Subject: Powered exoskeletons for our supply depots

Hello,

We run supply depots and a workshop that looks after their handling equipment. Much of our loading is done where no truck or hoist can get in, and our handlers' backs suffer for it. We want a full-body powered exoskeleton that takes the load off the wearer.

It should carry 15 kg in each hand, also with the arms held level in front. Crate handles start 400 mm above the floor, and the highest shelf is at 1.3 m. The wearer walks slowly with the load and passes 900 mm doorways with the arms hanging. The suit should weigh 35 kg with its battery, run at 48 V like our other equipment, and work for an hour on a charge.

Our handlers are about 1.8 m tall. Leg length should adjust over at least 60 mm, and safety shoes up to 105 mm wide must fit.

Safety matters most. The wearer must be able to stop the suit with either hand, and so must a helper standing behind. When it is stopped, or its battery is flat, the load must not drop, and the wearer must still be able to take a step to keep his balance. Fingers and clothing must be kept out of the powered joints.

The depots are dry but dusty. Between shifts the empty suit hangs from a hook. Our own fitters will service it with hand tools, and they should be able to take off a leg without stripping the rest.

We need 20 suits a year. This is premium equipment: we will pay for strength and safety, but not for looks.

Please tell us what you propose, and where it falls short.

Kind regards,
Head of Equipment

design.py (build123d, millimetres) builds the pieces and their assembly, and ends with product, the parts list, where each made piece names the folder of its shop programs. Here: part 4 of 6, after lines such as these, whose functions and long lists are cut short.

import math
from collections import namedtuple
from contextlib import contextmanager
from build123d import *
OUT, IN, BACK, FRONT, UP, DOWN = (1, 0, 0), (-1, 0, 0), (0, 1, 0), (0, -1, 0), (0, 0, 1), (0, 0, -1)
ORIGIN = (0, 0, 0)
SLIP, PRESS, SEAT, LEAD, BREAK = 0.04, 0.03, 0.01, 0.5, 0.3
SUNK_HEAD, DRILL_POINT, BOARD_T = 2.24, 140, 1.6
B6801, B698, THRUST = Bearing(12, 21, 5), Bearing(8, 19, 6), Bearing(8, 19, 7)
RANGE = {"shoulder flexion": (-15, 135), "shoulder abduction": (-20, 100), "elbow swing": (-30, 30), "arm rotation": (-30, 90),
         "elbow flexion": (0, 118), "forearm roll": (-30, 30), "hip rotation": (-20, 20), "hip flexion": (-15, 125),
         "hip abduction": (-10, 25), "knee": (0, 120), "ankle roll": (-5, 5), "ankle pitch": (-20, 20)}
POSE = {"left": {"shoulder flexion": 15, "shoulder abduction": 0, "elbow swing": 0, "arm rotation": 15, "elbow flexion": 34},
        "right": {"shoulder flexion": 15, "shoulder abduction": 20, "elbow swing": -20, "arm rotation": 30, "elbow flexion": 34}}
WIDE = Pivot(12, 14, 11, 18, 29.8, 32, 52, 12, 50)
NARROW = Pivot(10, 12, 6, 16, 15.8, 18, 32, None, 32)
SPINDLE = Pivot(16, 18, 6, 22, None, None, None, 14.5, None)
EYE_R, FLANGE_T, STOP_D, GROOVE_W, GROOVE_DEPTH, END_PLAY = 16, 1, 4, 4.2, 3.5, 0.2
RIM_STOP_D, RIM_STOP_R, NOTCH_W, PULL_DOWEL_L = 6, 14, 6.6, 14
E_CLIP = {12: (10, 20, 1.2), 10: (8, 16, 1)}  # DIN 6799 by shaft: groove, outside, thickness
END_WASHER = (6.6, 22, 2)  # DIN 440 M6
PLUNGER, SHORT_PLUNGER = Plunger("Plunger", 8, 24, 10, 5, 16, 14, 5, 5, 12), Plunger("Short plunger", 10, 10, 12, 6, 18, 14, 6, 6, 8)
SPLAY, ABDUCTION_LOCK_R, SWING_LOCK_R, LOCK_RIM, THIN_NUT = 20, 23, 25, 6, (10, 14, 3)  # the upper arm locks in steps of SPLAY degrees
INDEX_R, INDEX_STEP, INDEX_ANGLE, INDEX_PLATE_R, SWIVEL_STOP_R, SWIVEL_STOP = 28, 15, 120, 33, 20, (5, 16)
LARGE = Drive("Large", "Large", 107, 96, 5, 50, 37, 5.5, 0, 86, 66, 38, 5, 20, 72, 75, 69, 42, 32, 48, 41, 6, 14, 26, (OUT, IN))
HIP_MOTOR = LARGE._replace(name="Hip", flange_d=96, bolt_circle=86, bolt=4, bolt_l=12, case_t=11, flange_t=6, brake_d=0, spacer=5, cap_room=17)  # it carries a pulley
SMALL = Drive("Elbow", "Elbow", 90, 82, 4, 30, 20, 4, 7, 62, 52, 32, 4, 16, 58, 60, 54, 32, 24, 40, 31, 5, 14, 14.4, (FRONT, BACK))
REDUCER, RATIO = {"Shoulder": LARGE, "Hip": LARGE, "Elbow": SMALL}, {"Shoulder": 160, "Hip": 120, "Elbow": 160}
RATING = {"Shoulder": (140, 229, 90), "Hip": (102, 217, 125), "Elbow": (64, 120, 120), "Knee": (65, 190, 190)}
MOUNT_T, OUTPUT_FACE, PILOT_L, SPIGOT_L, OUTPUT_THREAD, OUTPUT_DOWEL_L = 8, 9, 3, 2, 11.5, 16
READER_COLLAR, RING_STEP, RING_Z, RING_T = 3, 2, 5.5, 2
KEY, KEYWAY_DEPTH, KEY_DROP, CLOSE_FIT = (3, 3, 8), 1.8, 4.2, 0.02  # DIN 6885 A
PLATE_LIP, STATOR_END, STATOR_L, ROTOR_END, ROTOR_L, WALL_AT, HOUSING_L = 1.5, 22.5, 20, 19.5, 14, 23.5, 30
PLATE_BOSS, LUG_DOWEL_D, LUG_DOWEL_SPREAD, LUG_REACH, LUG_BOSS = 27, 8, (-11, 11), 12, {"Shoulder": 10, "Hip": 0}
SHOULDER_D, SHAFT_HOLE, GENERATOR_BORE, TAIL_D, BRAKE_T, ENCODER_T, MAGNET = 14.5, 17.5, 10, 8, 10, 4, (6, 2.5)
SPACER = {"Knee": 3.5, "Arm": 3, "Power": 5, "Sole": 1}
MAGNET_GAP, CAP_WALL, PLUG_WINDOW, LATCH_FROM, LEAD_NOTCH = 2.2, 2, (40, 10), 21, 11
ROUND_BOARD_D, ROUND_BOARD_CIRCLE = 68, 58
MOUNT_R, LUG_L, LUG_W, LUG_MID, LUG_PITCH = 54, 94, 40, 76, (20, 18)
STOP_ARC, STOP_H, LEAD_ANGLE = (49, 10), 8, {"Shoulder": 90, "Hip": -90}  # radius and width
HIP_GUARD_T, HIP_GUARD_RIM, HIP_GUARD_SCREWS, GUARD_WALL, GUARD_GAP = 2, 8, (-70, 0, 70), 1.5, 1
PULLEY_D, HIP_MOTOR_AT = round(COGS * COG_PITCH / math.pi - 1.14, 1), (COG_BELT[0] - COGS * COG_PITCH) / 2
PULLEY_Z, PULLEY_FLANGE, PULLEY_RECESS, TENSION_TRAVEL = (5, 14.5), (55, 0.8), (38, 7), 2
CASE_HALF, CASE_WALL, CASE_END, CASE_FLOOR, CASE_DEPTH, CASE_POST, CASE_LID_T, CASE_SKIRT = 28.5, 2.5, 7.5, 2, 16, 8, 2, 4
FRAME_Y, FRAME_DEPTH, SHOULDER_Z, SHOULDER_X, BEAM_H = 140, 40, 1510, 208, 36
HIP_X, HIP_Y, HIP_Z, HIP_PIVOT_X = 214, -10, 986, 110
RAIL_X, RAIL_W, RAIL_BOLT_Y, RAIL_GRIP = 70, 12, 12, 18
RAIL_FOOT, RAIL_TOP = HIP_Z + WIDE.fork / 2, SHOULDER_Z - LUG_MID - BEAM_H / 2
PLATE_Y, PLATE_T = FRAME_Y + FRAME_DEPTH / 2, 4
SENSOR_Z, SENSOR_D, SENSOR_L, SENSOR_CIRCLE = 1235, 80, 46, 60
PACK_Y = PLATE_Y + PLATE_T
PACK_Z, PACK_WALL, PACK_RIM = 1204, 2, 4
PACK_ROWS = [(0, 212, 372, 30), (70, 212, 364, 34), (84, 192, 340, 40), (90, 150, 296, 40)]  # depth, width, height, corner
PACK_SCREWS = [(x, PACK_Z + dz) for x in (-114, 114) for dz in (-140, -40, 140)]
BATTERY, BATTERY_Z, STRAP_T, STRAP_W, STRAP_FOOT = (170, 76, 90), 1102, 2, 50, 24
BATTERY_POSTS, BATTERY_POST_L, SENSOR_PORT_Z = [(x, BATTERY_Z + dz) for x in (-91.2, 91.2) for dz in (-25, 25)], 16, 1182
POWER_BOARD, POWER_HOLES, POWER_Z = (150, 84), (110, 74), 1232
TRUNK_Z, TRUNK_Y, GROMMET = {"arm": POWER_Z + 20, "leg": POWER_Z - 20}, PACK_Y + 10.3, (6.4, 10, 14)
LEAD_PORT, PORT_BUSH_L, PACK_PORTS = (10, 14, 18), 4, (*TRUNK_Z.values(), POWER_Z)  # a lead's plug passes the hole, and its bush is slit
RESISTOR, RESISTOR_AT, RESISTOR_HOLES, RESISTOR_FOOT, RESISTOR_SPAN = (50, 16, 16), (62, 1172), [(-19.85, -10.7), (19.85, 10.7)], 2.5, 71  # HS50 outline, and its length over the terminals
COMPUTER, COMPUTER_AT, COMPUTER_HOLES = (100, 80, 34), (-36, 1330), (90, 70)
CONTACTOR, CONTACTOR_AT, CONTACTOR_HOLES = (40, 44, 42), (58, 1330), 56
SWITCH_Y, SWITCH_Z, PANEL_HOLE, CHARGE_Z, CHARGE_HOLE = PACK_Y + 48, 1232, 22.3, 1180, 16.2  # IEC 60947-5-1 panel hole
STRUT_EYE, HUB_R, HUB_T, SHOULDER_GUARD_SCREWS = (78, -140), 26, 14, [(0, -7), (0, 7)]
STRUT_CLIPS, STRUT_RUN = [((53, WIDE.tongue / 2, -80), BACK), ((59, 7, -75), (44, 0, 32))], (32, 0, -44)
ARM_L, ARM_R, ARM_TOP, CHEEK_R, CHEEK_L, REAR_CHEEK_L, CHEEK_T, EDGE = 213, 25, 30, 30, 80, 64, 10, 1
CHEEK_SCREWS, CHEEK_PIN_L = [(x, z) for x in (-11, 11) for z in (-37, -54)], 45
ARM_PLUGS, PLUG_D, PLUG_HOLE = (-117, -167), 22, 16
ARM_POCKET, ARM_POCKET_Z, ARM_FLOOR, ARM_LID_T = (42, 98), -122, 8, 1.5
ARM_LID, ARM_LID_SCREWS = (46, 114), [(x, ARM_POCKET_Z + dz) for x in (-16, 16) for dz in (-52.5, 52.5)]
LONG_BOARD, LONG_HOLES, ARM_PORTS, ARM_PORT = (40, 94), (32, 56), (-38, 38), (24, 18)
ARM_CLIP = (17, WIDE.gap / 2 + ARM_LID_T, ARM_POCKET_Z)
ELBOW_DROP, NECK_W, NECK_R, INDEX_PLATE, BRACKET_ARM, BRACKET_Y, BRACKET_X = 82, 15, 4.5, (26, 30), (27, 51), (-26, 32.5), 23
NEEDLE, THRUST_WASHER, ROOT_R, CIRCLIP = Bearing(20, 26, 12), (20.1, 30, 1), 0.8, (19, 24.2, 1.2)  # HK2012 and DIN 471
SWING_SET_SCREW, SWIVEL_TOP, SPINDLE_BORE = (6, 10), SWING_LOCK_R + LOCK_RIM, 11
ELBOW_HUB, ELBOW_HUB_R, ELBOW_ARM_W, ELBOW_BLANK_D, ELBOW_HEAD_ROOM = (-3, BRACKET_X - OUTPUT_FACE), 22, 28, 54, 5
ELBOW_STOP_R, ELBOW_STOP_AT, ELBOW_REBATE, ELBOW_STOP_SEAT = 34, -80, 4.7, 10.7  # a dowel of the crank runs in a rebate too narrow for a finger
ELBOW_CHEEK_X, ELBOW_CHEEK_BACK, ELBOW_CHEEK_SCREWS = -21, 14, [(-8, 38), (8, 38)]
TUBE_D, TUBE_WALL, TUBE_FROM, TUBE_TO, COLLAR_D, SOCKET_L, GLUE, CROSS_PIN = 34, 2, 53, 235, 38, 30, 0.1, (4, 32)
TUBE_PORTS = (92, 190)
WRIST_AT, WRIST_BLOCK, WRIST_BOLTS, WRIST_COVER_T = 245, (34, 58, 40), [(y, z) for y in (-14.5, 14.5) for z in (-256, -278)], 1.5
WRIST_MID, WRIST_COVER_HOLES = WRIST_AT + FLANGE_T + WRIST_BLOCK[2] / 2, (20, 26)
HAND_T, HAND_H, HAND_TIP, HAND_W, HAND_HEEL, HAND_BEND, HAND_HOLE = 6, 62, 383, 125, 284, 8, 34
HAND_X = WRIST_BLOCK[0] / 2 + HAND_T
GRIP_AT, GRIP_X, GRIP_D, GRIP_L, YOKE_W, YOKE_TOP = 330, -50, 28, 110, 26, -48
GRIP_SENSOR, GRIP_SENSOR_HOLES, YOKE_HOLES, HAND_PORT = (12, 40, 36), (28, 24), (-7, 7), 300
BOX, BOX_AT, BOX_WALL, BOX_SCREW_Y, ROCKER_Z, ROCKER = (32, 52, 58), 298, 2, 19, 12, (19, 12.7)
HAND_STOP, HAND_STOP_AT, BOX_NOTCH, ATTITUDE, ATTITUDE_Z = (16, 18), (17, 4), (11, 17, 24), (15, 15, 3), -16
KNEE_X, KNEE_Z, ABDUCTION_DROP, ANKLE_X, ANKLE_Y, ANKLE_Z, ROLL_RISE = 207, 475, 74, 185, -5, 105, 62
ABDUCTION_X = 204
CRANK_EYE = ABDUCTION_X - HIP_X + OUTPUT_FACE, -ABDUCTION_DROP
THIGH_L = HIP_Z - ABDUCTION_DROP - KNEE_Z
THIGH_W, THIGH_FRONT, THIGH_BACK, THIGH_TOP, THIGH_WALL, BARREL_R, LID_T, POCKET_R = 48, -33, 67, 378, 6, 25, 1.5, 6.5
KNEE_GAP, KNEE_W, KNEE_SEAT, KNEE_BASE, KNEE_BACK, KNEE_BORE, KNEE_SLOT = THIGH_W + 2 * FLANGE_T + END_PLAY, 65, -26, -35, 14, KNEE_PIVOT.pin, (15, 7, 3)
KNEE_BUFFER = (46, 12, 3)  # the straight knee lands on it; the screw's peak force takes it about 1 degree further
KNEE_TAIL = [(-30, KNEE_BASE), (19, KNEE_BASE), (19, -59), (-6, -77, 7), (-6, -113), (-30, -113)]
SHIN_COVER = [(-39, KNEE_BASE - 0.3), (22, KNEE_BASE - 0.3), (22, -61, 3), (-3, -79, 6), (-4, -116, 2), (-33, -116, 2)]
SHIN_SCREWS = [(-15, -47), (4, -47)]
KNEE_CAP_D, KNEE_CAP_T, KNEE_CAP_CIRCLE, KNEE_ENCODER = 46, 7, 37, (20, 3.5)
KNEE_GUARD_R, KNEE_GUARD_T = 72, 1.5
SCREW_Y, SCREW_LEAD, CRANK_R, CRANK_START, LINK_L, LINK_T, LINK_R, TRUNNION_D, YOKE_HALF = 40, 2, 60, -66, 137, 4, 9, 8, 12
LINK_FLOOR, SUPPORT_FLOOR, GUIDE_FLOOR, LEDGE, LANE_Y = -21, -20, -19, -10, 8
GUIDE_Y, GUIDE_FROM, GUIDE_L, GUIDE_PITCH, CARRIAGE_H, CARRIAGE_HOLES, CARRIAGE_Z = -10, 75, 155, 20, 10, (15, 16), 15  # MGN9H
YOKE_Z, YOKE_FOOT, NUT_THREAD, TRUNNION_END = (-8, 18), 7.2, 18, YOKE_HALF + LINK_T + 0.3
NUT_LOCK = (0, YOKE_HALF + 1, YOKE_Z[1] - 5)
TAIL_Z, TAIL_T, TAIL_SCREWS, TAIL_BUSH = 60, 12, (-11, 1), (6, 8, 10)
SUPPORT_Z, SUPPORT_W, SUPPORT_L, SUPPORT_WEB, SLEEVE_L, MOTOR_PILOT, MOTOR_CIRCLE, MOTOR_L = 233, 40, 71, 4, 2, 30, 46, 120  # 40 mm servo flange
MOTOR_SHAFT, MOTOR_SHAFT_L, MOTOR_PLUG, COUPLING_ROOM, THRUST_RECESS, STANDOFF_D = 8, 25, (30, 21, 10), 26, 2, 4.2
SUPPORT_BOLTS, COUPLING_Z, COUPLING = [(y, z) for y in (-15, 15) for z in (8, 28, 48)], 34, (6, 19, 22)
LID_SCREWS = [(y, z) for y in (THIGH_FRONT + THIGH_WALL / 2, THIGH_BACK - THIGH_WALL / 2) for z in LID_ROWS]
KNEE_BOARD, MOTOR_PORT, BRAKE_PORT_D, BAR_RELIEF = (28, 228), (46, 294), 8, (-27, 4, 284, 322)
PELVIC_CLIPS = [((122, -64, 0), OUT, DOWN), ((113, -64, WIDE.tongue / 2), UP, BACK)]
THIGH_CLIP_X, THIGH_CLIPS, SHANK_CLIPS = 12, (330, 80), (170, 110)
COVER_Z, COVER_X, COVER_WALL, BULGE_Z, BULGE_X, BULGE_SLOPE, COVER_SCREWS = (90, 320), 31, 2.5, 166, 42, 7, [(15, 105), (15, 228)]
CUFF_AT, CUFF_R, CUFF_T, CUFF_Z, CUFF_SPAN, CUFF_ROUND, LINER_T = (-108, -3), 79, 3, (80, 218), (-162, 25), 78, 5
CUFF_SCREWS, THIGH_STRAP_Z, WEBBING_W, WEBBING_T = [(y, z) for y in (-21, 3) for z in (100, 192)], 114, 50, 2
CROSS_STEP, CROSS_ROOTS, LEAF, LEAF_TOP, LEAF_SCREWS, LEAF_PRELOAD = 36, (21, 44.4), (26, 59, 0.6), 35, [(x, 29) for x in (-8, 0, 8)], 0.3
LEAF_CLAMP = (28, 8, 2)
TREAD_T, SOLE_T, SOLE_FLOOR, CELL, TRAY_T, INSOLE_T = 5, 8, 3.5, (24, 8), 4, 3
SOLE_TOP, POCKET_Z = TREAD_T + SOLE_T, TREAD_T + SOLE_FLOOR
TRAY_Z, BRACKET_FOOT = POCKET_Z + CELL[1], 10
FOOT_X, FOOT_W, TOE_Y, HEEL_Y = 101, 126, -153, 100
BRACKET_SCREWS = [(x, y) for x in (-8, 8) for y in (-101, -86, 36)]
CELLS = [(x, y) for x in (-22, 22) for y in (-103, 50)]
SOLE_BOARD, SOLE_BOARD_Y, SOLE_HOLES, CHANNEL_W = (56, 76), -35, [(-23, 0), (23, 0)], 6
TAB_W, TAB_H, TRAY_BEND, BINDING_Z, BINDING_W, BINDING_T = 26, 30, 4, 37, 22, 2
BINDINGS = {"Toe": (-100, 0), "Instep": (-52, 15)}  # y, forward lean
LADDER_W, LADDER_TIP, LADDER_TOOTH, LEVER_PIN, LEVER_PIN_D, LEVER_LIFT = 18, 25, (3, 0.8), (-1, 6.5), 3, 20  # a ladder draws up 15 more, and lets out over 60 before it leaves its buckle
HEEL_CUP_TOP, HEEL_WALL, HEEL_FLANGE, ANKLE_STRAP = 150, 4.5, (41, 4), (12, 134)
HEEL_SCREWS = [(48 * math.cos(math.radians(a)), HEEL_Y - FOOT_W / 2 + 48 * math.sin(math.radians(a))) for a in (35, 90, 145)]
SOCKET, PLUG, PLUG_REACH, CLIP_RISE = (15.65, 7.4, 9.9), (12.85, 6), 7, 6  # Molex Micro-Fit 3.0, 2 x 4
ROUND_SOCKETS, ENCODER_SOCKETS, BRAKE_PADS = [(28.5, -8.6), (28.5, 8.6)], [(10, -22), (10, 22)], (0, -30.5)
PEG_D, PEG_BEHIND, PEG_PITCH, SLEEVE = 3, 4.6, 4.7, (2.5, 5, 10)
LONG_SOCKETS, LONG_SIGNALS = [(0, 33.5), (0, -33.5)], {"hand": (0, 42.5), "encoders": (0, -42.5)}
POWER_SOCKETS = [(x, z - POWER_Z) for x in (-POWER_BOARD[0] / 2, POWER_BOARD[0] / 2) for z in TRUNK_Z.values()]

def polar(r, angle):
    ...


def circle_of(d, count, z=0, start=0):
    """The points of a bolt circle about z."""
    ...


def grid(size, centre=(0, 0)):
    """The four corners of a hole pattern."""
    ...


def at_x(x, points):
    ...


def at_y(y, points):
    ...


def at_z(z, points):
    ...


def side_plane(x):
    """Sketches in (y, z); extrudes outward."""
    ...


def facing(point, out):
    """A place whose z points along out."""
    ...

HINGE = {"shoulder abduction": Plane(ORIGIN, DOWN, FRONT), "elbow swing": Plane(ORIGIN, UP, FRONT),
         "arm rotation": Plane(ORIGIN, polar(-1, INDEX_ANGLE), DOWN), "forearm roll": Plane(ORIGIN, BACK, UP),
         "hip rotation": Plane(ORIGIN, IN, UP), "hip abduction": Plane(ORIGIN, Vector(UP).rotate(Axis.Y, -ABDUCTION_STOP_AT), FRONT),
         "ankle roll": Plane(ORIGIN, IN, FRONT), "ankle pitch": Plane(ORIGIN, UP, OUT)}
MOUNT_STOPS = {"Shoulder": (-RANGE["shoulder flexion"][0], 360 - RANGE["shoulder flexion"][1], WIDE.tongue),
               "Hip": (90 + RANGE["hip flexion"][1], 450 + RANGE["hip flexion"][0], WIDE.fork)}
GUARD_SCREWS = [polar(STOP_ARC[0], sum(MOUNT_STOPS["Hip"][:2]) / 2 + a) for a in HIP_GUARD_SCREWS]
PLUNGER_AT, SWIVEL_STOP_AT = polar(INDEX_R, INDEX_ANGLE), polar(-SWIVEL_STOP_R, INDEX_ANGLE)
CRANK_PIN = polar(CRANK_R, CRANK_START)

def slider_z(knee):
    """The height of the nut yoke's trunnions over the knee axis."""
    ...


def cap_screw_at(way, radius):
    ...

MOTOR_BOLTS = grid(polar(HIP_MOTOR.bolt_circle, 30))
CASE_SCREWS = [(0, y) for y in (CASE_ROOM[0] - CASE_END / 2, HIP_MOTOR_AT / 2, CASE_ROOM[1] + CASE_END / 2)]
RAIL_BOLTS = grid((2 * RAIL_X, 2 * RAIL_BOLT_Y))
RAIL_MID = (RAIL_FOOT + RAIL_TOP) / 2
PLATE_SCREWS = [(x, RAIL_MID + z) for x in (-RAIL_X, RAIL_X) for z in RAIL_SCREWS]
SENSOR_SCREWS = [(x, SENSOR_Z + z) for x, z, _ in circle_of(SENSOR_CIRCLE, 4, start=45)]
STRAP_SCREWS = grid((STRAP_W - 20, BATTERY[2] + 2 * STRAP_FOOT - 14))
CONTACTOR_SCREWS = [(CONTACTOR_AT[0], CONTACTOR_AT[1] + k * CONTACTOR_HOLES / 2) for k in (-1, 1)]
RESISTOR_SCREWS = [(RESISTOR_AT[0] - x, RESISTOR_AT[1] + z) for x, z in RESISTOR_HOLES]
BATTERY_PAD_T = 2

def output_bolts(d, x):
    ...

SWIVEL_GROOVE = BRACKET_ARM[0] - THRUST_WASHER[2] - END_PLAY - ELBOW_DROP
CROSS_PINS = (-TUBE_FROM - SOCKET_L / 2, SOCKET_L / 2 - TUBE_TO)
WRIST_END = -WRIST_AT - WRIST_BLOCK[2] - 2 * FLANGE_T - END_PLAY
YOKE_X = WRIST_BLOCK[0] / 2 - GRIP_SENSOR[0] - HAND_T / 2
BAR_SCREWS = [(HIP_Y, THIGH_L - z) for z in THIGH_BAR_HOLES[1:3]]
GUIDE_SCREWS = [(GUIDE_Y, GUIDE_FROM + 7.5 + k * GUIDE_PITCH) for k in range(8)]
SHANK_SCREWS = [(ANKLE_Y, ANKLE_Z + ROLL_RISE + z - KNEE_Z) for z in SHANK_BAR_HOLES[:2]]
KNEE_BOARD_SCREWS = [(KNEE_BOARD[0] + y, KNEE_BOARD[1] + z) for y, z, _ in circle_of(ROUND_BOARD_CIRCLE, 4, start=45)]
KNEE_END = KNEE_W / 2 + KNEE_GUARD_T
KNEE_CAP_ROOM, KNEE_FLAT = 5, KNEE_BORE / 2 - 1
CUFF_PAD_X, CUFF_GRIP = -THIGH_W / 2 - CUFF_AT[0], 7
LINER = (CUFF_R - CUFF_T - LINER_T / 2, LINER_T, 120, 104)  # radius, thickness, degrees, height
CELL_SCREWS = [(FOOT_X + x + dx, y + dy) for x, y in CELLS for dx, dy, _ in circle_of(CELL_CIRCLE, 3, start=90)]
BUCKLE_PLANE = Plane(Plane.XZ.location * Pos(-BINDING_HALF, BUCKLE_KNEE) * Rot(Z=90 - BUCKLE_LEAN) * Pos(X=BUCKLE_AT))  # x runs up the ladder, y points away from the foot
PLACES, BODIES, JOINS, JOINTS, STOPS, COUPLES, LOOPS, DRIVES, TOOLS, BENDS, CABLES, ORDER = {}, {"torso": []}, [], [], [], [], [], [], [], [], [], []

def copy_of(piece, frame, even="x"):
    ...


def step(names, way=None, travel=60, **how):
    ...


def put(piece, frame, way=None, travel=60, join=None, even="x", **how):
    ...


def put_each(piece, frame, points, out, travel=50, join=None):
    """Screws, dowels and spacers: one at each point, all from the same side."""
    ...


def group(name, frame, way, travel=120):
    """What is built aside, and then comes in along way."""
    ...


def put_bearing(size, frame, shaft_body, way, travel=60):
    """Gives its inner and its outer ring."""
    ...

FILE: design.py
def socket_places(board, mouths, upright=False):
    """Each socket's mouth, looking along z."""
    if upright:
        return [board * Pos(x, y, BOARD_T + SOCKET[2]) * Rot(Z=180 * (y < 0)) for x, y in mouths]
    return [board * Location(Plane((x, y, BOARD_T + SOCKET[1] / 2), (0, x, 0), (x, 0, 0))) for x, y in mouths]


def put_board(piece, board, mouths, upright=()):
    """A board with its trunk sockets, or with these upright ones; gives each socket and its place."""
    with group(f"{piece.lower()} {len(PLACES.get(piece, ())) + 1}", board, UP, 60):
        name, kinds = put(piece, board), upright or ["Trunk socket"] * len(mouths)
        return [(put(kind, place, UP if upright else BACK, 20, (name, "solder")), place) for kind, place in zip(kinds, socket_places(board, mouths, upright))]


def plug_in(sockets):
    for socket, place in sockets:
        put("Motor plug" if socket.startswith("Motor") else "Trunk plug", place, UP, 30, (socket, "snap"))


def clip(frame, link, at, out, along):
    """Sticks a cable clip on a link; gives the run of cable through it."""
    place = frame * Location(Plane(at, Vector(along).cross(Vector(out)), out))
    put("Cable clip", place, UP, 20, (link, "glue"))
    return place, (0, -6, CLIP_RISE), (0, 6, CLIP_RISE)


def sleeve(wall, mouth):
    """Lines the slot for a sensor's lead, which leaves along x; the slot opens along z."""
    put("Lead sleeve", mouth, UP, 20, (wall, "glue"), even="y")


def hinge(side, joint, frame, axis, body, **more):
    angle = POSE[side].get(joint, 0)
    JOINTS.append({"name": f"{side} {joint}", "type": "hinge", "on": frame.body, "moves": f"{side} {body}", "at": frame.point(),
                   "axis": [frame.hand * v for v in frame.way(axis)], **({"range": [end - angle for end in RANGE[joint]]} if joint in RANGE else {}), **more})
    return (frame * Location(ORIGIN, axis, angle)).on(f"{side} {body}")


def free_hinge(side, joint, frame, body, **more):
    """A pivot without a drive. The wearer's hand on the grip guides those of an arm while they are unlocked."""
    holder = "load" if joint.startswith(("hip", "ankle")) else "hand"  # the wearer's leg and the ground guide those of a leg
    return hinge(side, joint, frame, tuple(HINGE[joint].z_dir), body, holds_by=holder, **more)


def joint_entry(side, joint):
    return next(j for j in JOINTS if j["name"] == f"{side} {joint}")


def index_lock(side, joint, nose, catch, p=PLUNGER, nut=None):
    """Screws in a plunger whose pin holds the joint in a hole of catch."""
    lock = f"{side} {joint} lock"
    body, pin = copy_of(f"{p.name} body", nose), copy_of(f"{p.name} pin", nose.on(lock))
    if nut:
        with group(lock, nose, DOWN, 40):
            step([body, pin])
            put(nut, nose * Pos(Z=-p.length), UP, 40)
    else:
        step([body, pin], nose.way(DOWN), 40)
    JOINTS.append({"name": lock, "type": "slide", "on": nose.body, "moves": lock, "at": nose.point(), "axis": nose.way(DOWN), "range": [0, p.stroke], "holds_by": [body, pin]})
    STOPS.extend({"joint": lock, "at": end, "between": [body, pin]} for end in (0, p.stroke))
    entry = joint_entry(side, joint)
    entry.update(holds_by=[pin, catch], after={**entry.get("after", {}), lock: p.stroke})


def hard_stops(side, joint, fixed, moving):
    STOPS.extend({"joint": f"{side} {joint}", "at": end - POSE[side].get(joint, 0), "between": [fixed, moving]} for end in RANGE[joint])


def bush_eye(pivot, frame, joint, tongue):
    for way in (UP, DOWN):
        put_each(f"Bush {pivot.pin}", frame * HINGE[joint].location, [(0, 0, way[2] * pivot.tongue / 2)], way, 30, (tongue, "press"))


def pin_fork(pivot, side, joint, frame, fork, tongue, pin_body=None, grooved=False):
    """Pin, clip and stop dowels of a fork whose tongue is in place. A through dowel is driven out again, a short one drawn by its thread."""
    axle, half = frame * HINGE[joint].location, pivot.fork / 2
    if grooved:
        for way in (UP, DOWN):
            dowel, _ = put_each(f"Dowel 4x{PULL_DOWEL_L}", axle, circle_of(2 * pivot.stop_r, 2, way[2] * (half - PULL_DOWEL_L)), way, 25, (fork, "press"))
    else:
        dowel, = put_each(f"Dowel 6x{pivot.dowel_l}", axle, [(RIM_STOP_R, 0, -pivot.dowel_l / 2)], UP, pivot.fork + 10, (fork, "press"))
    axle = axle.on(pin_body or axle.body)
    pin = put("Wide pin" if pivot is WIDE else "Narrow pin", axle * Pos(Z=half), UP, pivot.fork + 10)
    put(f"E-clip {E_CLIP[pivot.pin][0]}", axle * Pos(Z=-half - END_PLAY - E_CLIP[pivot.pin][2]) * Rot(Z=90), IN, 30, (pin, "snap"))
    hard_stops(side, joint, dowel, tongue)


def driver_place(d, case):
    return case * Pos(Z=-HOUSING_L - d.spacer) * Rot(X=180)


def drive(name, joint, motor):
    DRIVES.append({"joint": name, "by": motor, **dict(zip(("rated", "peak", "speed"), RATING[joint])), "brake": joint != "Hip"})


def spinning(frame, body):
    """Lists a shaft that turns all round about z, and gives its frame."""
    JOINTS.append({"name": body, "type": "hinge", "on": frame.body, "moves": body, "at": frame.point(), "axis": frame.way(UP)})
    return frame.on(body)


def put_key(d, shaft):
    put("Key 3x3x8", shaft * Pos(0, GENERATOR_BORE / 2 - KEYWAY_DEPTH, d.case_t - KEY_DROP), BACK, 20)


def end_screw(d, shaft):
    put_each("Large washer M4", shaft, [(0, 0, d.case_t + 1)], UP)
    put_each("Button screw M4x8", shaft, [(0, 0, d.case_t + 2)], UP)


def motor_unit(side, joint, d, case):
    """A motor with its brake, encoder or driver, and cap; gives its rotor's frame. The bearings are pressed on the bare shaft; everything after that slides."""
    rotor, rear, sockets = spinning(case, f"{side} {joint.lower()} rotor"), case * Pos(Z=-HOUSING_L), []
    housing = put(f"{d.name} housing", case)
    stator = put(f"{d.motor} stator", case * Pos(Z=-STATOR_END), UP, join=(housing, "glue"))
    with group(f"{rotor.body} set", case, UP):
        shaft = put(f"{d.name} rotor shaft", rotor)
        bearings = [put_bearing(6801, case * Pos(Z=z - B6801.width), rotor.body, way) for z, way in ((-WALL_AT, DOWN), (0, UP))]
        magnets = put(f"{d.motor} rotor", rotor * Pos(Z=-ROTOR_END), UP, 70, (shaft, "glue"))
        put("Encoder magnet", rotor * Pos(Z=MAGNET_GAP - HOUSING_L - d.spacer), DOWN, join=(shaft, "glue"))
    for (inner, outer), bore in zip(bearings, (housing, put(f"{d.motor} bearing plate", case, UP))):
        JOINS.extend([[inner, shaft, "press"], [outer, bore, "glue"]])
    put_key(d, rotor)
    if d.brake_d:
        disc = copy_of(f"{d.name} brake hub", rear.on(rotor.body) * Pos(Z=LEAD - BRAKE_T))
        step([copy_of(f"{d.name} brake", rear), disc], case.way(DOWN))
        JOINS.append([disc, shaft, "glue"])
    if d is SMALL:
        put("Motor encoder", rear * Pos(Z=-BRAKE_T), DOWN)
        put_each("Sunk screw M3x20", rear, circle_of(d.brake_circle, 3, -BRAKE_T - ENCODER_T, 90), DOWN)
    else:
        if d.brake_d:
            put_each("Button screw M3x16", rear, circle_of(d.brake_circle, 3, -BRAKE_T, 90), DOWN)
        put_each(f"Spacer {d.spacer}", rear, circle_of(ROUND_BOARD_CIRCLE, 4, start=45), DOWN)
        sockets = put_board("Round driver", driver_place(d, case), ROUND_SOCKETS)
        put_each(f"Button screw M3x{20 if d.brake_d else 12}", rear, circle_of(ROUND_BOARD_CIRCLE, 4, -d.spacer - BOARD_T, 45), DOWN)
    put(f"{joint} cap", case, DOWN)
    for way in d.cap_screws:
        put_each("Button screw M3x6", case, [cap_screw_at(way, d.can_d / 2)], way)
    plug_in(sockets)
    drive(f"{side} {joint.lower()} flexion", joint, [stator, magnets])
    return rotor


def reducer_unit(side, joint, unit, shaft, output_body):
    """Slides a reducer onto its keyed shaft, and fits the joint's encoder."""
    d = REDUCER[joint]
    with group(f"{side} {joint.lower()} reducer", unit, UP, 60):  # the dowels are pressed in over an anvil in the cup, before the wave generator fills it
        gear_case, output = copy_of(f"{joint} reducer case", unit), copy_of(f"{joint} reducer output", output_body)
        step([gear_case, output])
        put_each(f"Dowel {d.dowel_d}x{OUTPUT_DOWEL_L}", output_body, circle_of(d.output_circle, 2, OUTPUT_FACE - OUTPUT_DOWEL_L / 2, 90), UP, join=(output, "press"))
        generator = put(f"{joint} wave generator", unit.on(shaft.body), DOWN)
    end_screw(d, shaft)
    reader, scale_ring = copy_of(f"{d.name} encoder reader", unit * Pos(Z=PILOT_L)), copy_of(f"{d.name} encoder ring", output_body * Pos(Z=RING_Z))
    step([reader, scale_ring], unit.way(UP))
    JOINS.extend([[reader, gear_case, "glue"], [scale_ring, output, "glue"]])
    COUPLES.append({"follows": shaft.body, "drive": f"{side} {joint.lower()} flexion", "ratio": -RATIO[joint], "between": [generator, output], "unit": True})


def bolt_reducer(d, case):
    put_each(f"Screw M{d.bolt}x{d.bolt_l}", case, circle_of(d.bolt_circle, 6, -d.flange_t, 30), DOWN, 70)


def rotary_drive(side, joint, place, output_body):
    """Builds a motor in line with its reducer on the bench, and bolts it on; gives the motor and its place."""
    d = REDUCER[joint]
    case = place * Pos(Z=-d.case_t)
    with group(f"{side} {joint.lower()} drive", place, DOWN, 40):
        reducer_unit(side, joint, place.rigid("y"), motor_unit(side, joint, d, case.rigid("y")), output_body)
    bolt_reducer(d, case)
    return d, case


def belt_drive(side, joint, place, output_body):
    """The same with the motor beside the reducer."""
    case = place * Pos(Z=-LARGE.case_t)
    motor = case * Pos(Y=HIP_MOTOR_AT) * Rot(X=180)
    with group(f"{side} hip drive", place, DOWN, 70):
        carrier = put("Belt case", case)
        with group(f"{side} hip motor", motor, DOWN, 40):
            rotor = motor_unit(side, joint, HIP_MOTOR, motor.rigid("y"))
            pulley = put("Motor pulley", rotor * Rot(Z=90), UP)
            end_screw(HIP_MOTOR, rotor)
        put_each("Large washer M4", motor, at_z(LARGE.flange_t, MOTOR_BOLTS), UP)
        put_each(f"Button screw M4x{HIP_MOTOR.bolt_l}", motor, at_z(LARGE.flange_t + 1, MOTOR_BOLTS), UP)
        belt, shaft = put("Timing belt", case * Pos(Z=-sum(PULLEY_Z) / 2), DOWN), spinning(case.rigid("y"), f"{side} hip input")
        with group(f"{side} hip input set", case, DOWN):
            wheel = put("Input pulley", shaft)
            inner, outer = put_bearing(6801, case * Pos(Z=LEAD - PULLEY_Z[0]), shaft.body, UP)
        JOINS.extend([[inner, wheel, "press"], [outer, carrier, "glue"]])
        put_key(LARGE, shaft)
        reducer_unit(side, joint, place.rigid("y"), shaft, output_body)
    bolt_reducer(LARGE, case)
    put("Belt lid", case * Pos(Z=-CASE_DEPTH), DOWN)
    put_each("Sunk screw M3x8", case, at_z(-CASE_DEPTH - CASE_LID_T, CASE_SCREWS), DOWN)
    COUPLES.append({"follows": rotor.body, "drive": shaft.body, "between": [pulley, wheel], "belt": belt})
    return HIP_MOTOR, motor


def mounted_drive(side, joint, mount, output, base, *clips):
    """A large drive on its mount, dowelled and bolted to base; gives its two sockets and the mount. The hip's goes on last, as its motor reaches round the base."""
    place, length = mount * Pos(Z=-MOUNT_T / 2) * Rot(Z=LEAD_ANGLE[joint]), MOUNT_T + LUG_BOSS[joint] + LUG_REACH
    put_each(f"Dowel 8x{length}", mount, [(LUG_MID + x, 0, MOUNT_T / 2 - length) for x in LUG_DOWEL_SPREAD], UP, 30, (base, "press"))
    with group(f"{side} {joint.lower()} mount", mount, UP, 130):
        plate = put(f"{joint} mount {side}", mount)
        sleeve(plate, mount * Rot(Z=LEAD_ANGLE[joint]) * Pos(X=MOUNT_R) * Rot(X=180))
        if joint == "Shoulder":
            motor = rotary_drive(side, joint, place, output)
    put_each(f"Screw M5x{length}", mount, at_z(MOUNT_T / 2, grid(LUG_PITCH, (LUG_MID, 0))), UP, 40)
    if joint == "Hip":
        motor = belt_drive(side, joint, place, output)
    drive_leads(place, *motor, clips)
    return socket_places(driver_place(*motor), ROUND_SOCKETS), plate


def back_frame(torso):
    put("Pelvic beam", torso * Pos(0, FRAME_Y, HIP_Z))
    for x in (-RAIL_X, RAIL_X):
        put("Spine rail", torso * Pos(x, FRAME_Y, RAIL_MID) * Rot(Y=180 * (x < 0)), (0, 0, x))
    put_each("Screw M6x30", torso * Pos(Y=FRAME_Y), at_z(RAIL_FOOT - RAIL_GRIP, RAIL_BOLTS), DOWN, 80)
    put("Shoulder beam", torso * Pos(0, FRAME_Y, SHOULDER_Z - LUG_MID), UP)
    put_each("Screw M6x30", torso * Pos(Y=FRAME_Y), at_z(RAIL_TOP + RAIL_GRIP, RAIL_BOLTS), UP, 80)
    put("Lifting eye", torso * Pos(0, FRAME_Y, RAIL_TOP + BEAM_H), UP)  # the empty suit hangs by it
    plate = put("Back plate", torso * Pos(Y=PLATE_Y), BACK)
    put_each("Plate grommet", torso, [(0, PACK_Y, SENSOR_PORT_Z)], BACK, join=(plate, "snap"))
    put_each("Sunk screw M4x12", torso, at_y(PACK_Y, PLATE_SCREWS), BACK)
    put("Back force sensor", torso * Pos(0, PLATE_Y, SENSOR_Z) * Rot(X=90), UP)
    put_each("Sunk screw M4x12", torso, at_y(PACK_Y, SENSOR_SCREWS), BACK)


def on_back_plate(torso, at, rise=0):
    return torso * Location(Plane((at[0], PACK_Y + rise, at[1]), IN, BACK))


def power_board_place(torso):
    return on_back_plate(torso, (0, POWER_Z), SPACER["Power"])


def backpack(torso):
    put_each("Battery stop", torso, at_y(PACK_Y, BATTERY_POSTS), BACK)
    put_each("Button screw M3x20", torso, at_y(PACK_Y + BATTERY_POST_L, BATTERY_POSTS), BACK)
    put("Battery", torso * Pos(0, PACK_Y, BATTERY_Z), BACK, 90)
    with group("battery strap", torso, BACK):
        strap = put("Battery strap", torso * Pos(0, PACK_Y, BATTERY_Z) * Rot(Y=90))
        put("Battery pad", on_back_plate(torso, (0, BATTERY_Z), BATTERY[1] - BATTERY_PAD_T / 4), DOWN, 90, (strap, "glue"))
    put_each("Button screw M4x6", torso * Pos(Z=BATTERY_Z), at_y(PACK_Y + STRAP_T, STRAP_SCREWS), BACK, 90)
    holes = grid(POWER_HOLES, (0, POWER_Z))
    put_each(f"Spacer {SPACER['Power']}", torso, at_y(PACK_Y, holes), BACK, 90)
    sockets = put_board("Power board", power_board_place(torso), POWER_SOCKETS)
    put_each("Button screw M3x10", torso, at_y(PACK_Y + SPACER["Power"] + BOARD_T, holes), BACK, 90)
    plug_in(sockets)
    put("Computer", on_back_plate(torso, COMPUTER_AT), UP, 90)
    put_each("Button screw M3x8", torso, at_y(PACK_Y + 4, grid(COMPUTER_HOLES, COMPUTER_AT)), BACK, 90)
    put("Contactor", on_back_plate(torso, CONTACTOR_AT), UP, 90)
    put_each("Button screw M4x8", torso, at_y(PACK_Y + 4, CONTACTOR_SCREWS), BACK, 90)
    put("Brake resistor", on_back_plate(torso, RESISTOR_AT), UP, 90)
    put_each("Button screw M3x6", torso, at_y(PACK_Y + RESISTOR_FOOT, RESISTOR_SCREWS), BACK, 90)
    half = PACK_ROWS[0][1] / 2
    with group("backpack cover", torso, BACK):
        cover = put("Pack cover", torso * Pos(0, PACK_Y, PACK_Z))
        for piece, nut, way, z in (("Stop button", 22, OUT, SWITCH_Z), ("Main switch", 22, IN, SWITCH_Z), ("Charging socket", 16, IN, CHARGE_Z)):
            panel = torso * facing((way[0] * half, SWITCH_Y, z), way)
            put(piece, panel, UP)
            put(f"Panel nut M{nut}", panel * Pos(Z=-PACK_WALL - 3), DOWN, 45)
        for way in (OUT, IN):
            put_each("Grommet", torso, [(way[0] * half, TRUNK_Y, z) for z in PACK_PORTS], way, join=(cover, "snap"))
    put_each("Button screw M4x8", torso, at_y(PACK_Y + PACK_RIM, PACK_SCREWS), BACK, 30)


def wrist_unit(hand):
    centre = hand * Pos(Z=-WRIST_MID)
    block = put("Wrist block", centre)
    for way in (UP, DOWN):
        put_each("Bush 16", centre, [(0, 0, way[2] * WRIST_BLOCK[2] / 2)], way, 30, (block, "press"))
    put("Wrist cover", centre * Pos(Y=-WRIST_BLOCK[1] / 2) * Rot(X=90), UP)
    put_each("Button screw M3x6", centre, at_y(-WRIST_BLOCK[1] / 2 - WRIST_COVER_T, grid(WRIST_COVER_HOLES)), FRONT)
    return block


def hand_frame(side, hand):
    with group(f"{side} hand frame", hand, (0, -1, 0), 90):
        frame = put("Hand frame", hand, even="y")
        put_each("Hand grommet", hand, [(HAND_X, 0, -HAND_PORT)], OUT, 20, (frame, "glue"))
        with group(f"{side} grip", hand, FRONT, 140):
            put("Grip sensor", hand * Pos(WRIST_BLOCK[0] / 2, 0, -GRIP_AT), even="z")
            put("Grip yoke", hand * Pos(Z=-GRIP_AT), IN, even="z")
            put_each("Sunk screw M5x12", hand, [(YOKE_X - HAND_T / 2, y, -GRIP_AT) for y in YOKE_HOLES], IN, 80)
            put("Grip", hand * Pos(GRIP_X, YOKE_TOP + GRIP_L, -GRIP_AT) * Rot(X=90), IN)
            for y, way in ((YOKE_TOP - HAND_T, FRONT), (YOKE_TOP + GRIP_L + HAND_T, BACK)):
                put_each("Button screw M6x16", hand, [(GRIP_X, y, -GRIP_AT)], way)
        put_each("Button screw M4x12", hand, at_x(HAND_X, grid(GRIP_SENSOR_HOLES, (0, -GRIP_AT))), OUT)
    put_each("Button screw M5x16", hand, at_x(HAND_X, WRIST_BOLTS), OUT)
    place = hand * Pos(HAND_X, 0, -BOX_AT)
    with group(f"{side} switch box", hand, OUT, 60):
        box = put(f"Switch box {side}", place)
        for z in (-ROCKER_Z, ROCKER_Z):
            put("Rocker switch", place * Pos(BOX[0] / 2, -BOX[1] / 2, z) * Rot(X=90), UP, 40, (box, "snap"))
        put("Attitude sensor", place * facing((BOX[0] - BOX_WALL, HAND_STOP_AT[1], ATTITUDE_Z), IN), UP, 40, (box, "glue"))
        panel = place * Pos(*HAND_STOP_AT, BOX[2] / 2)
        put("Hand stop button", panel, UP, 40)
        put("Panel nut M16", panel * Pos(Z=-BOX_WALL - 3), path=[[17 * v for v in panel.way(DOWN)], [40 * v for v in panel.way(IN)]])
    put_each("Screw M3x30", place, [(BOX[0] - 6.5, y, 0) for y in (-BOX_SCREW_Y, BOX_SCREW_Y)], OUT)


def arm(side, torso):
    shoulder, raised = torso * Pos(SHOULDER_X + OUTPUT_FACE, FRAME_Y, SHOULDER_Z), {"after": {f"{side} shoulder flexion": 60}}
    strut = hinge(side, "shoulder flexion", shoulder, IN, "strut")
    strut_eye = strut * Pos(STRUT_EYE[0], 0, STRUT_EYE[1])
    upper = free_hinge(side, "shoulder abduction", strut_eye, "upper arm", **raised)
    swivel = free_hinge(side, "elbow swing", upper * Pos(Z=-ARM_L), "swivel", **raised)
    elbow = free_hinge(side, "arm rotation", swivel * Pos(Z=sum(BRACKET_ARM) / 2 - ELBOW_DROP), "elbow", **raised) * Pos(Z=-sum(BRACKET_ARM) / 2)
    forearm = hinge(side, "elbow flexion", elbow, IN, "forearm", **raised)
    hand = free_hinge(side, "forearm roll", forearm * Pos(Z=-WRIST_MID), "hand") * Pos(Z=WRIST_MID)

    mount = shoulder * Location(Plane((MOUNT_T / 2 - OUTPUT_FACE, 0, 0), DOWN, OUT))
    shoulder_sockets, ring = mounted_drive(side, "Shoulder", mount, strut * side_plane(-OUTPUT_FACE).location, "Shoulder beam-1")
    with group(f"{side} strut", strut, OUT, 40):
        blade = put("Shoulder strut", strut, even="y")
        bush_eye(WIDE, strut_eye, "shoulder abduction", blade)
    put_each("Screw M5x20", strut, output_bolts(LARGE, HUB_T - 5), OUT)
    put("Shoulder guard", strut * side_plane(0).location, UP)
    put_each("Button screw M3x6", strut, at_x(HUB_T + GUARD_WALL, SHOULDER_GUARD_SCREWS), OUT)
    hard_stops(side, "shoulder flexion", ring, blade)

    def cheek(piece, turn):
        place = upper * Rot(Z=turn) * Pos(Y=-WIDE.gap / 2)
        with group(f"{side} cheek {turn}", place, FRONT, 40):
            plate = put(piece, place)
            dowel, _ = put_each(f"Dowel 4x{PULL_DOWEL_L}", place, [(0, PULL_DOWEL_L - CHEEK_T, k * WIDE.stop_r) for k in (-1, 1)], FRONT, join=(plate, "press"))
        put_each("Screw M5x16", place, at_y(5 - CHEEK_T, CHEEK_SCREWS), FRONT)
        return plate, dowel

    pocket = (upper * Location(Plane((0, ARM_FLOOR - WIDE.gap / 2, ARM_POCKET_Z), IN, BACK))).rigid()
    with group(f"{side} upper arm", upper, BACK, 70):
        link = put("Upper arm", upper)
        for way in (FRONT, BACK):
            put("Bush 10", upper * facing((0, -way[1] * NARROW.gap / 2, -ARM_L), way), join=(link, "press"), path=[[8 * v for v in upper.way(way)], [40 * v for v in upper.way(DOWN)]])
        put_each("Arm plug", upper, [(0, -WIDE.gap / 2, z) for z in ARM_PLUGS], FRONT, join=(link, "press"))
        put_each(f"Spacer {SPACER['Arm']}", pocket, at_z(0, grid(LONG_HOLES)), UP)
        sockets = put_board("Long driver", pocket * Pos(Z=SPACER["Arm"]), LONG_SOCKETS, ("Upright socket", "Motor socket"))
        put_each("Button screw M3x8", pocket, at_z(SPACER["Arm"] + BOARD_T, grid(LONG_HOLES)), UP)
        lid = put("Arm lid", pocket * Pos(Z=WIDE.gap - ARM_FLOOR), UP)
        put_each("Button screw M3x6", upper, at_y(WIDE.gap / 2 + ARM_LID_T, ARM_LID_SCREWS), BACK)
        plug_in(sockets)
        plate, dowel = cheek("Rear cheek", 180)
        put_each("Shoulder pin", upper, [(0, CHEEK_PIN_L / 2, 0)], FRONT, 60, (plate, "glue"))
    cheek("Arm cheek", 0)
    index_lock(side, "shoulder abduction", upper * facing((0, WIDE.gap / 2, -ABDUCTION_LOCK_R), FRONT), blade, SHORT_PLUNGER)
    hard_stops(side, "shoulder abduction", dowel, blade)

    elbow_unit = (elbow * Location(Plane((BRACKET_X, 0, 0), BACK, IN))).rigid("y")
    with group(f"{side} lower arm", swivel, OUT, 60):
        (low, top), tongue = BRACKET_ARM, swivel.rigid()
        block = put("Swivel block", tongue)
        put("Thrust washer", elbow * Pos(Z=top), DOWN)
        with group(f"{side} elbow bracket", elbow, DOWN, 40):
            bracket = put(f"Elbow bracket {side}", elbow)
            for z in (low, low + NEEDLE.width):
                put("Needle bearing", elbow * Pos(Z=z), UP, join=(bracket, "press"))
            sleeve(bracket, elbow * Location(Plane((BRACKET_X - MOUNT_T / 2, SMALL.flange_d / 2 + 1, 0), BACK, OUT)))
            dowel, = put_each("Dowel 5x16", elbow, [(*SWIVEL_STOP_AT, top + PLUNGER.stroke - SWIVEL_STOP[1])], UP, join=(bracket, "press"))
        put("Thrust washer", elbow * Pos(Z=low - THRUST_WASHER[2]), DOWN, 20)
        put("Circlip 20", swivel * Pos(Z=SWIVEL_GROOVE - CIRCLIP[2]), DOWN, 20, (block, "snap"))
        hard_stops(side, "arm rotation", dowel, block)
        rotary_drive(side, "Elbow", elbow_unit, forearm * Location(Plane((BRACKET_X, 0, 0), BACK, IN)))
        with group(f"{side} forearm", forearm, IN, 60):
            crank = put("Elbow crank", forearm, even="y")
            stop, = put_each("Dowel 6x16", forearm, [(ELBOW_HUB[1] - ELBOW_STOP_SEAT, *polar(ELBOW_STOP_R, ELBOW_STOP_AT))], OUT, join=(crank, "press"))
            tube = put("Forearm tube", forearm, DOWN, join=(crank, "glue"))
            spindle = put("Wrist spindle", forearm, DOWN, join=(tube, "glue"))
            put_each("Tube grommet", forearm, [(0, TUBE_D / 2, -z) for z in TUBE_PORTS], BACK, 20, (tube, "glue"))
            for z, plug in zip(CROSS_PINS, (crank, spindle)):
                put_each("Dowel 4x32", forearm, [(-CROSS_PIN[1] / 2, 0, z)], OUT, join=(plug, "press"))
            dowel, _ = put_each("Dowel 4x10", forearm, circle_of(2 * SPINDLE.stop_r, 2, 6 - WRIST_AT, 90), DOWN, 60, (spindle, "press"))
            with group(f"{side} wrist", hand, DOWN, 60):
                wrist = wrist_unit(hand)
            put_each("Large washer M6", forearm, [(0, 0, WRIST_END)], DOWN)
            put_each("Button screw M6x12", forearm, [(0, 0, WRIST_END - END_WASHER[2])], DOWN)
            hard_stops(side, "forearm roll", dowel, wrist)
            index_lock(side, "forearm roll", hand * facing((0, SPINDLE.bush_d / 2, -WRIST_MID), FRONT), spindle, nut="Lock nut")
            hand_frame(side, hand)
        put_each("Screw M4x20", forearm, output_bolts(SMALL, ELBOW_HUB[0] + ELBOW_HEAD_ROOM), IN)
        hard_stops(side, "elbow flexion", bracket, stop)
        index_lock(side, "arm rotation", elbow * Pos(*PLUNGER_AT, top), block)
        put("Elbow cheek", elbow * Pos(X=ELBOW_CHEEK_X - GUARD_WALL / 2), IN)
        put_each("Button screw M3x6", elbow, at_x(ELBOW_CHEEK_X - GUARD_WALL, ELBOW_CHEEK_SCREWS), IN)
    pin_fork(NARROW, side, "elbow swing", upper * Pos(Z=-ARM_L), link, block, swivel.body)
    put_each("Set screw M6x10", tongue, [((NARROW.pin - SLIP) / 2 + SWING_SET_SCREW[1], 0, 0)], OUT, 30)
    index_lock(side, "elbow swing", upper * facing((0, NARROW.gap / 2, SWING_LOCK_R - ARM_L), FRONT), block, SHORT_PLUNGER, "Plunger nut")
    clips = [*(clip(strut, blade, at, out, STRUT_RUN) for at, out in STRUT_CLIPS), clip(upper, lid, ARM_CLIP, BACK, DOWN)]
    arm_cables(torso, shoulder_sockets, clips, upper, elbow, forearm, hand)
    TOOLS.append({"on": f"Hand frame-{len(PLACES['Hand frame'])}", "at": hand.point((HAND_X - HAND_W / 2, 0, -HAND_TIP)), "payload_kg": 15})

def screw_drive(side, thigh, slider, link, screw):
    """The knee's motor, coupling, bearing stack, ball screw, yoke and links."""
    base, spindle = thigh * Pos(0, SCREW_Y, SUPPORT_Z), screw
    web = B698.width + SLEEVE_L + THRUST.width
    support = put("Screw support", base, even="y")
    step([copy_of(f"Thrust bearing {kind} washer", frame * Pos(Z=web) * Rot(X=180)) for kind, frame in (("shaft", spindle), ("housing", base))], base.way(DOWN))
    with group(f"{side} ball screw", thigh, DOWN, 70):  # the bearing is pressed on the bare screw, then slides into the support with retaining compound
        shaft, nut = copy_of("Ball screw", spindle), copy_of("Ball nut", slider * Pos(Z=YOKE_Z[1]))
        step([shaft, nut])
        inner, outer = put_bearing(698, base, screw.body, UP)
        put(f"Nut yoke {side}", slider, DOWN, 70)
        put_each("Set screw M3x4", slider, [NUT_LOCK], BACK)
        put("Bearing sleeve", spindle * Pos(Z=B698.width), UP)
    upper = [copy_of(f"Thrust bearing {kind} washer", frame * Pos(Z=web + SUPPORT_WEB)) for kind, frame in (("shaft", spindle), ("housing", base))]
    step(upper, base.way(UP))
    JOINS.extend([[inner, shaft, "press"], [outer, support, "glue"]])
    put("Lock nut", spindle * Pos(Z=web + SUPPORT_WEB + THRUST.width), UP)
    coupling = put("Coupling", spindle * Pos(Z=COUPLING_Z), UP, join=(shaft, "clamp"))
    motor = [copy_of("Knee motor", base * Pos(Z=SUPPORT_L)), copy_of("Knee motor shaft", spindle * Pos(Z=SUPPORT_L - MOTOR_SHAFT_L))]
    step(motor, base.way(UP))
    JOINS.append([coupling, motor[1], "clamp"])
    put_each("Screw M3x12", base, circle_of(MOTOR_CIRCLE, 4, SUPPORT_L + 5, 45), UP, MOTOR_L + 20)
    with group(f"{side} tail block", thigh, DOWN, 30):
        tail = put("Tail block", thigh * Pos(Z=TAIL_Z + TAIL_T / 2), even="z")
        put("Tail bush", thigh * Pos(0, SCREW_Y, TAIL_Z + 1), UP, join=(tail, "press"))
    slope = math.degrees(math.atan2(CRANK_PIN[1] - slider_z(0), CRANK_PIN[0] - SCREW_Y))
    for way in (OUT, IN):
        place = link * side_plane(way[0] * (YOKE_HALF + TRUNNION_END) / 2).location * Rot(Z=slope)
        with group(f"{side} push link {way[0]}", link, way, 30):
            bar = put("Push link", place, even="z")
            put_each("Link bush", place, [(x, 0, -LINK_T / 2) for x in (0, LINK_L)], UP, join=(bar, "press"))
        keep_link(slider, (0, 0), way)
    COUPLES.append({"follows": f"{side} screw", "drive": f"{side} nut", "ratio": -360 / SCREW_LEAD, "between": [shaft, nut], "unit": True})
    drive(f"{side} knee", "Knee", motor)


def keep_link(frame, at, way):
    put_each("Large washer M4", frame, at_x(way[0] * TRUNNION_END, [at]), way, 30)
    put_each("Button screw M4x8", frame, at_x(way[0] * (TRUNNION_END + 1), [at]), way, 30)


def thigh_unit(side, thigh, shank):
    half, trunnion = THIGH_W / 2, thigh * Pos(0, SCREW_Y, slider_z(0))
    slider = trunnion.on(f"{side} nut")
    JOINTS.append({"name": slider.body, "type": "slide", "on": thigh.body, "moves": slider.body, "at": trunnion.point(), "axis": UP,
                   "range": [0, round(slider_z(RANGE["knee"][1]) - slider_z(0), 2)]})
    link, screw = hinge(side, "push link", slider, OUT, "push link"), (thigh * Pos(0, SCREW_Y, SUPPORT_Z)).on(f"{side} screw")
    JOINTS.append({"name": screw.body, "type": "hinge", "on": thigh.body, "moves": screw.body, "at": screw.point(), "axis": UP})
    LOOPS.append({"between": [link.body, shank.body], "at": thigh.point((0, *CRANK_PIN)), "axis": OUT})

    housing = put(f"Thigh housing {side}", thigh)
    guide = thigh * Pos(GUIDE_FLOOR, GUIDE_Y, 0)
    put("Guide rail", guide * Pos(Z=GUIDE_FROM), OUT, even="y")
    put_each("Screw M3x8", thigh, at_x(GUIDE_FLOOR + 3, GUIDE_SCREWS), OUT, 60)
    run = GUIDE_FROM + GUIDE_L + 25 - slider_z(0) - CARRIAGE_Z
    put("Guide carriage", guide.on(slider.body) * Pos(Z=slider_z(0) + CARRIAGE_Z), even="y", path=[[0, 0, run], [60 * thigh.hand, 0, 0]])
    with group(f"{side} screw drive", thigh, OUT, 60):
        screw_drive(side, thigh, slider, link, screw)
    put_each("Button screw M5x12", thigh, [(-half, SCREW_Y + y, SUPPORT_Z + z) for y, z in SUPPORT_BOLTS], IN)
    put_each("Screw M3x10", slider, at_x(GUIDE_FLOOR + CARRIAGE_H + YOKE_FOOT, grid(CARRIAGE_HOLES, (GUIDE_Y - SCREW_Y, CARRIAGE_Z))), OUT)
    put_each("Screw M4x25", thigh, [(LEDGE + 17, y, TAIL_Z + TAIL_T / 2) for y in TAIL_SCREWS], OUT)
    bar_eye = thigh * Pos(ABDUCTION_X - KNEE_X, HIP_Y, THIGH_L)
    with group(f"{side} thigh bar", thigh, UP, 100):
        bar = put("Thigh bar", bar_eye, even="y")
        bush_eye(WIDE, bar_eye, "hip abduction", bar)
    put_each("Screw M6x20", thigh, at_x(6 - half, BAR_SCREWS), IN)

    with group(f"{side} thigh lid", thigh, OUT, 60):
        lid = put("Thigh lid", thigh * Pos(X=half + LID_T / 2))
        for point in at_x(half, KNEE_BOARD_SCREWS):
            put("Standoff", thigh * facing(point, OUT), DOWN, 20, (lid, "press"))
    put_each("Button screw M3x8", thigh, at_x(half + LID_T, LID_SCREWS), OUT)
    board = thigh * Pos(0, *KNEE_BOARD) * side_plane(half + LID_T + SPACER["Knee"]).location
    sockets = put_board("Round driver", board.rigid("y"), ROUND_SOCKETS)
    put_each("Button screw M3x8", thigh, at_x(half + LID_T + SPACER["Knee"] + BOARD_T, KNEE_BOARD_SCREWS), OUT)

    with group(f"{side} knee block", shank, DOWN, 80):
        block = put(f"Knee block {side}", shank)
        for way in (OUT, IN):
            put("Knee bush", shank * facing((-way[0] * KNEE_GAP / 2, 0, 0), way), join=(block, "press"), path=[[10 * v for v in shank.way(way)], [0, 0, 50]])
        buffer = put("Knee buffer", shank * Pos(0, KNEE_BUFFER[1] / 2 - BARREL_R, KNEE_SEAT), UP, join=(block, "glue"))
    axle = thigh * Rot(Y=90)
    with group(f"{side} knee shaft", thigh, OUT, 80):
        shaft = put("Knee shaft", axle)
        put("Encoder magnet", axle * Pos(Z=KNEE_END - MAGNET[1]), UP, join=(shaft, "glue"))
    put_each("Set screw M6x12", thigh, [(0, -KNEE_FLAT - 12, 0)], FRONT)
    put_each("Crank pin", shank, [(0, *CRANK_PIN)], OUT, 60, (block, "glue"))
    for way in (OUT, IN):
        keep_link(shank, CRANK_PIN, way)
    for way in (OUT, IN):
        cheek = shank * Location(Plane((way[0] * KNEE_W / 2, 0, 0), BACK, way))
        put("Knee guard", cheek * Pos(Z=KNEE_GUARD_T / 2), UP, even="z")
        cheek *= Pos(Z=KNEE_GUARD_T)
        if way is OUT:
            with group(f"{side} knee encoder", cheek, UP, 40):
                cap = put("Knee cap", cheek, even="y")
                sleeve(cap, cheek * Pos(KNEE_CAP_D / 2 - 1, 0, SLEEVE[1] / 2) * Rot(X=180))
                put("Knee encoder", cheek * Pos(Z=KNEE_CAP_ROOM - KNEE_ENCODER[1]), DOWN, join=(cap, "glue"))
        else:
            put("Knee cap", cheek, UP, even="y")
        put_each("Sunk screw M3x16", cheek, circle_of(KNEE_CAP_CIRCLE, 3, KNEE_CAP_T, 60), UP)
    STOPS.extend({"joint": f"{side} knee", "at": end, "between": [housing, stop]} for end, stop in zip(RANGE["knee"], (buffer, block)))

    put(f"Thigh cover {side}", thigh, OUT, 80)
    put_each("Button screw M3x8", thigh, at_y(THIGH_FRONT - COVER_WALL, COVER_SCREWS), FRONT)
    put_each("Button screw M3x8", thigh, at_y(THIGH_BACK + COVER_WALL, COVER_SCREWS), BACK)
    plug_in([max(sockets, key=lambda socket: socket[1].point()[2])])
    centre = thigh * Pos(*CUFF_AT)
    cuff = put(f"Thigh cuff {side}", centre, IN, 40)
    put_each("Button screw M4x12", thigh, at_x(-half - CUFF_GRIP, CUFF_SCREWS), IN, 30)
    put("Cuff liner", centre * Pos(Z=CUFF_Z[1] - 4 - LINER[3]) * Rot(Z=-82), UP, 330, (cuff, "glue"), even="y")
    strap = put("Thigh strap", centre * Pos(Z=THIGH_STRAP_Z) * Rot(Z=-50), join=(cuff, "glue"), even="y", in_place="threaded")  # glued at the front only; it opens behind
    put("Strap tab", centre * Pos(Z=THIGH_STRAP_Z) * Rot(Z=110), OUT, 30, (strap, "sew"), even="y")
    return bar, housing, board


def foot_unit(side, foot):
    floor = foot * Pos(-ANKLE_X, -ANKLE_Y, -ANKLE_Z)
    middle = floor * Pos(X=FOOT_X)
    sole = put(f"Sole plate {side}", floor * Pos(Z=TREAD_T))
    put_each("Load cell", middle, at_z(POCKET_Z, CELLS), UP)
    put_each("Sunk screw M3x8", floor, at_z(TREAD_T, CELL_SCREWS), DOWN)
    put("Tread", floor * Pos(Z=TREAD_T / 2), DOWN, join=(sole, "glue"), even="z")
    put("Sole gasket", middle * Pos(Z=SOLE_TOP), UP, join=(sole, "glue"))
    board = (middle * Pos(0, SOLE_BOARD_Y, POCKET_Z + SPACER["Sole"])).rigid()
    put_each(f"Spacer {SPACER['Sole']}", board, at_z(-SPACER["Sole"], SOLE_HOLES), UP)
    put("Sole board", board, UP)
    put_each("Button screw M3x6", board, at_z(BOARD_T, SOLE_HOLES), UP)
    put("Foot tray", middle * Pos(Z=TRAY_Z), UP)
    deck = middle * Pos(Z=TRAY_Z + TRAY_T)
    put_each("Sunk screw M3x8", deck, at_z(0, CELLS), UP)
    put("Insole", deck, UP, join=(f"Foot tray-{len(PLACES['Foot tray'])}", "glue"))

    def binding(name, kind, place):
        slope, release = place * BUCKLE_PLANE.location, f"{side} {name} release"
        buckle, lever, ladder = copy_of("Ratchet buckle", slope, "z"), copy_of("Buckle lever", slope.on(release), "z"), copy_of(f"{kind} ladder", place, "y")
        step([copy_of(f"{kind} strap", place, "y"), buckle, lever, ladder], place.way(UP), 100)
        JOINTS.append({"name": release, "type": "hinge", "on": foot.body, "moves": release, "at": slope.point((*LEVER_PIN, 0)), "axis": [slope.hand * v for v in slope.way(UP)],
                       "range": [0, LEVER_LIFT], "holds_by": [buckle, lever]})
        STOPS.extend({"joint": release, "at": end, "between": [stop, lever]} for end, stop in ((0, ladder), (LEVER_LIFT, buckle)))
        for way in (OUT, IN):
            put_each("Button screw M4x6", place, [(way[0] * (FOOT_W / 2 + BINDING_T), 0, 0)], way)

    for kind, (y, lean) in BINDINGS.items():
        binding(kind.lower(), kind, middle * Pos(0, y, BINDING_Z) * Rot(X=lean))
    put("Heel cup", deck, UP, 140)
    put_each("Button screw M4x8", deck, at_z(HEEL_FLANGE[1], HEEL_SCREWS), UP, 140)
    for way in (OUT, IN):
        put_each("Insert M4", middle, [(way[0] * FOOT_W / 2, *ANKLE_STRAP)], way, join=(f"Heel cup-{len(PLACES['Heel cup'])}", "press"))  # knurled and melted in
    binding("ankle strap", "Instep", middle * Pos(0, *ANKLE_STRAP) * Rot(X=80))
    with group(f"{side} foot bracket", foot, OUT, 60):
        bracket = put("Foot bracket", foot)
        bush_eye(NARROW, foot, "ankle pitch", bracket)
    put_each("Button screw M4x16", foot, at_z(SOLE_TOP - ANKLE_Z + BRACKET_FOOT, BRACKET_SCREWS), UP, 140)
    return bracket


def leg(side, torso):
    root = torso * Pos(HIP_PIVOT_X, FRAME_Y, HIP_Z)
    other = "right" if side == "left" else "left"
    astride = {"after": {f"{side} shoulder flexion": 60, f"{other} shoulder flexion": 60, f"{other} hip flexion": 35}}
    pelvis = free_hinge(side, "hip rotation", root, "pelvis", **astride)
    hip = pelvis * Pos(HIP_X - OUTPUT_FACE - HIP_PIVOT_X, HIP_Y - FRAME_Y, 0)
    crank = hinge(side, "hip flexion", hip, IN, "hip")
    crank_eye = crank * Pos(CRANK_EYE[0], 0, CRANK_EYE[1])
    thigh = free_hinge(side, "hip abduction", crank_eye, "thigh", **astride) * Pos(KNEE_X - ABDUCTION_X, -HIP_Y, -THIGH_L)
    shank = hinge(side, "knee", thigh, OUT, "shank")
    shank_eye = shank * Pos(ANKLE_X - KNEE_X, ANKLE_Y, ANKLE_Z + ROLL_RISE - KNEE_Z)
    stepping = {"after": {f"{side} shoulder flexion": 60, f"{side} hip flexion": 35, f"{side} knee": 35}}
    cross = free_hinge(side, "ankle roll", shank_eye, "ankle", **stepping) * Pos(Z=-ROLL_RISE)
    foot = free_hinge(side, "ankle pitch", cross, "foot", **stepping)

    with group(f"{side} hip", root, OUT, 60):
        link = put("Pelvic arm", pelvis, even="z")
        bush_eye(WIDE, pelvis, "hip rotation", link)
        pelvic_clip, encoder_clip = (clip(pelvis, link, *place) for place in PELVIC_CLIPS)
        mount = hip * Location(Plane((OUTPUT_FACE - MOUNT_T / 2, 0, 0), BACK, IN))
        hip_sockets, ring = mounted_drive(side, "Hip", mount, crank * Location(Plane((OUTPUT_FACE, 0, 0), BACK, IN)), link, encoder_clip)
        fork = put("Hip crank", crank, IN, 40, even="y")
        put_each("Screw M5x16", crank, output_bolts(LARGE, 6 - HUB_T), IN)
        hard_stops(side, "hip flexion", ring, fork)
        crest = mount * Pos(Z=MOUNT_T / 2 + STOP_H)
        put("Hip guard", crest * Rot(Z=sum(MOUNT_STOPS["Hip"][:2]) / 2), UP, 40, even="y")
        put_each("Sunk screw M3x16", crest, at_z(HIP_GUARD_RIM + HIP_GUARD_T, GUARD_SCREWS), UP, 40)
    pin_fork(WIDE, side, "hip rotation", root, "Pelvic beam-1", link)

    with group(f"{side} leg", thigh, (1, 0, -1), 90):
        bar, housing, knee_board = thigh_unit(side, thigh, shank)
        with group(f"{side} shank bar", shank, DOWN, 90):
            stem = put("Shank bar", shank_eye)
            bush_eye(WIDE, shank_eye, "ankle roll", stem)
        put_each("Screw M6x20", shank, at_x(KNEE_TAIL[4][0], SHANK_SCREWS), OUT)
        put(f"Shin cover {side}", shank, FRONT)
        put_each("Button screw M3x8", shank, at_x(SHIN_COVER[1][0], SHIN_SCREWS), OUT)
        with group(f"{side} ankle cross", cross, DOWN, 60):
            ankle = put("Ankle cross", cross)
            damper = put("Ankle damper", cross * Pos(Z=CROSS_ROOTS[1]), UP, join=(ankle, "glue"))
            joint_entry(side, "ankle roll")["holds_by"] = [damper, stem]  # it damps the joint, and the wearer holds it
        pin_fork(WIDE, side, "ankle roll", cross * Pos(Z=ROLL_RISE), ankle, stem, grooved=True)
        with group(f"{side} foot", foot, DOWN, 110):
            bracket = foot_unit(side, foot)
        pin_fork(NARROW, side, "ankle pitch", cross, ankle, bracket)
        for turn in (0, 180):
            face = cross * Rot(Z=turn) * Pos(Y=-EYE_R)
            BENDS.append([put("Ankle spring", face * Pos(Z=LEAF_TOP - LEAF[1] / 2) * Rot(X=90), UP, 30), bracket])
            put("Spring clamp", face * Pos(0, -LEAF[2], LEAF_SCREWS[0][1]) * Rot(X=90), UP, 30)
            put_each("Button screw M3x10", face, at_y(-LEAF[2] - LEAF_CLAMP[2], LEAF_SCREWS), FRONT, 30)
    pin_fork(WIDE, side, "hip abduction", crank_eye, fork, bar)
    clips = [pelvic_clip, *(clip(thigh, housing, (THIGH_CLIP_X, THIGH_BACK, z), BACK, DOWN) for z in THIGH_CLIPS),
             *(clip(shank_eye, stem, (0, WIDE.tongue / 2, z), BACK, DOWN) for z in SHANK_CLIPS)]
    leg_cables(torso, hip_sockets, clips, hip, thigh, knee_board, shank, foot)
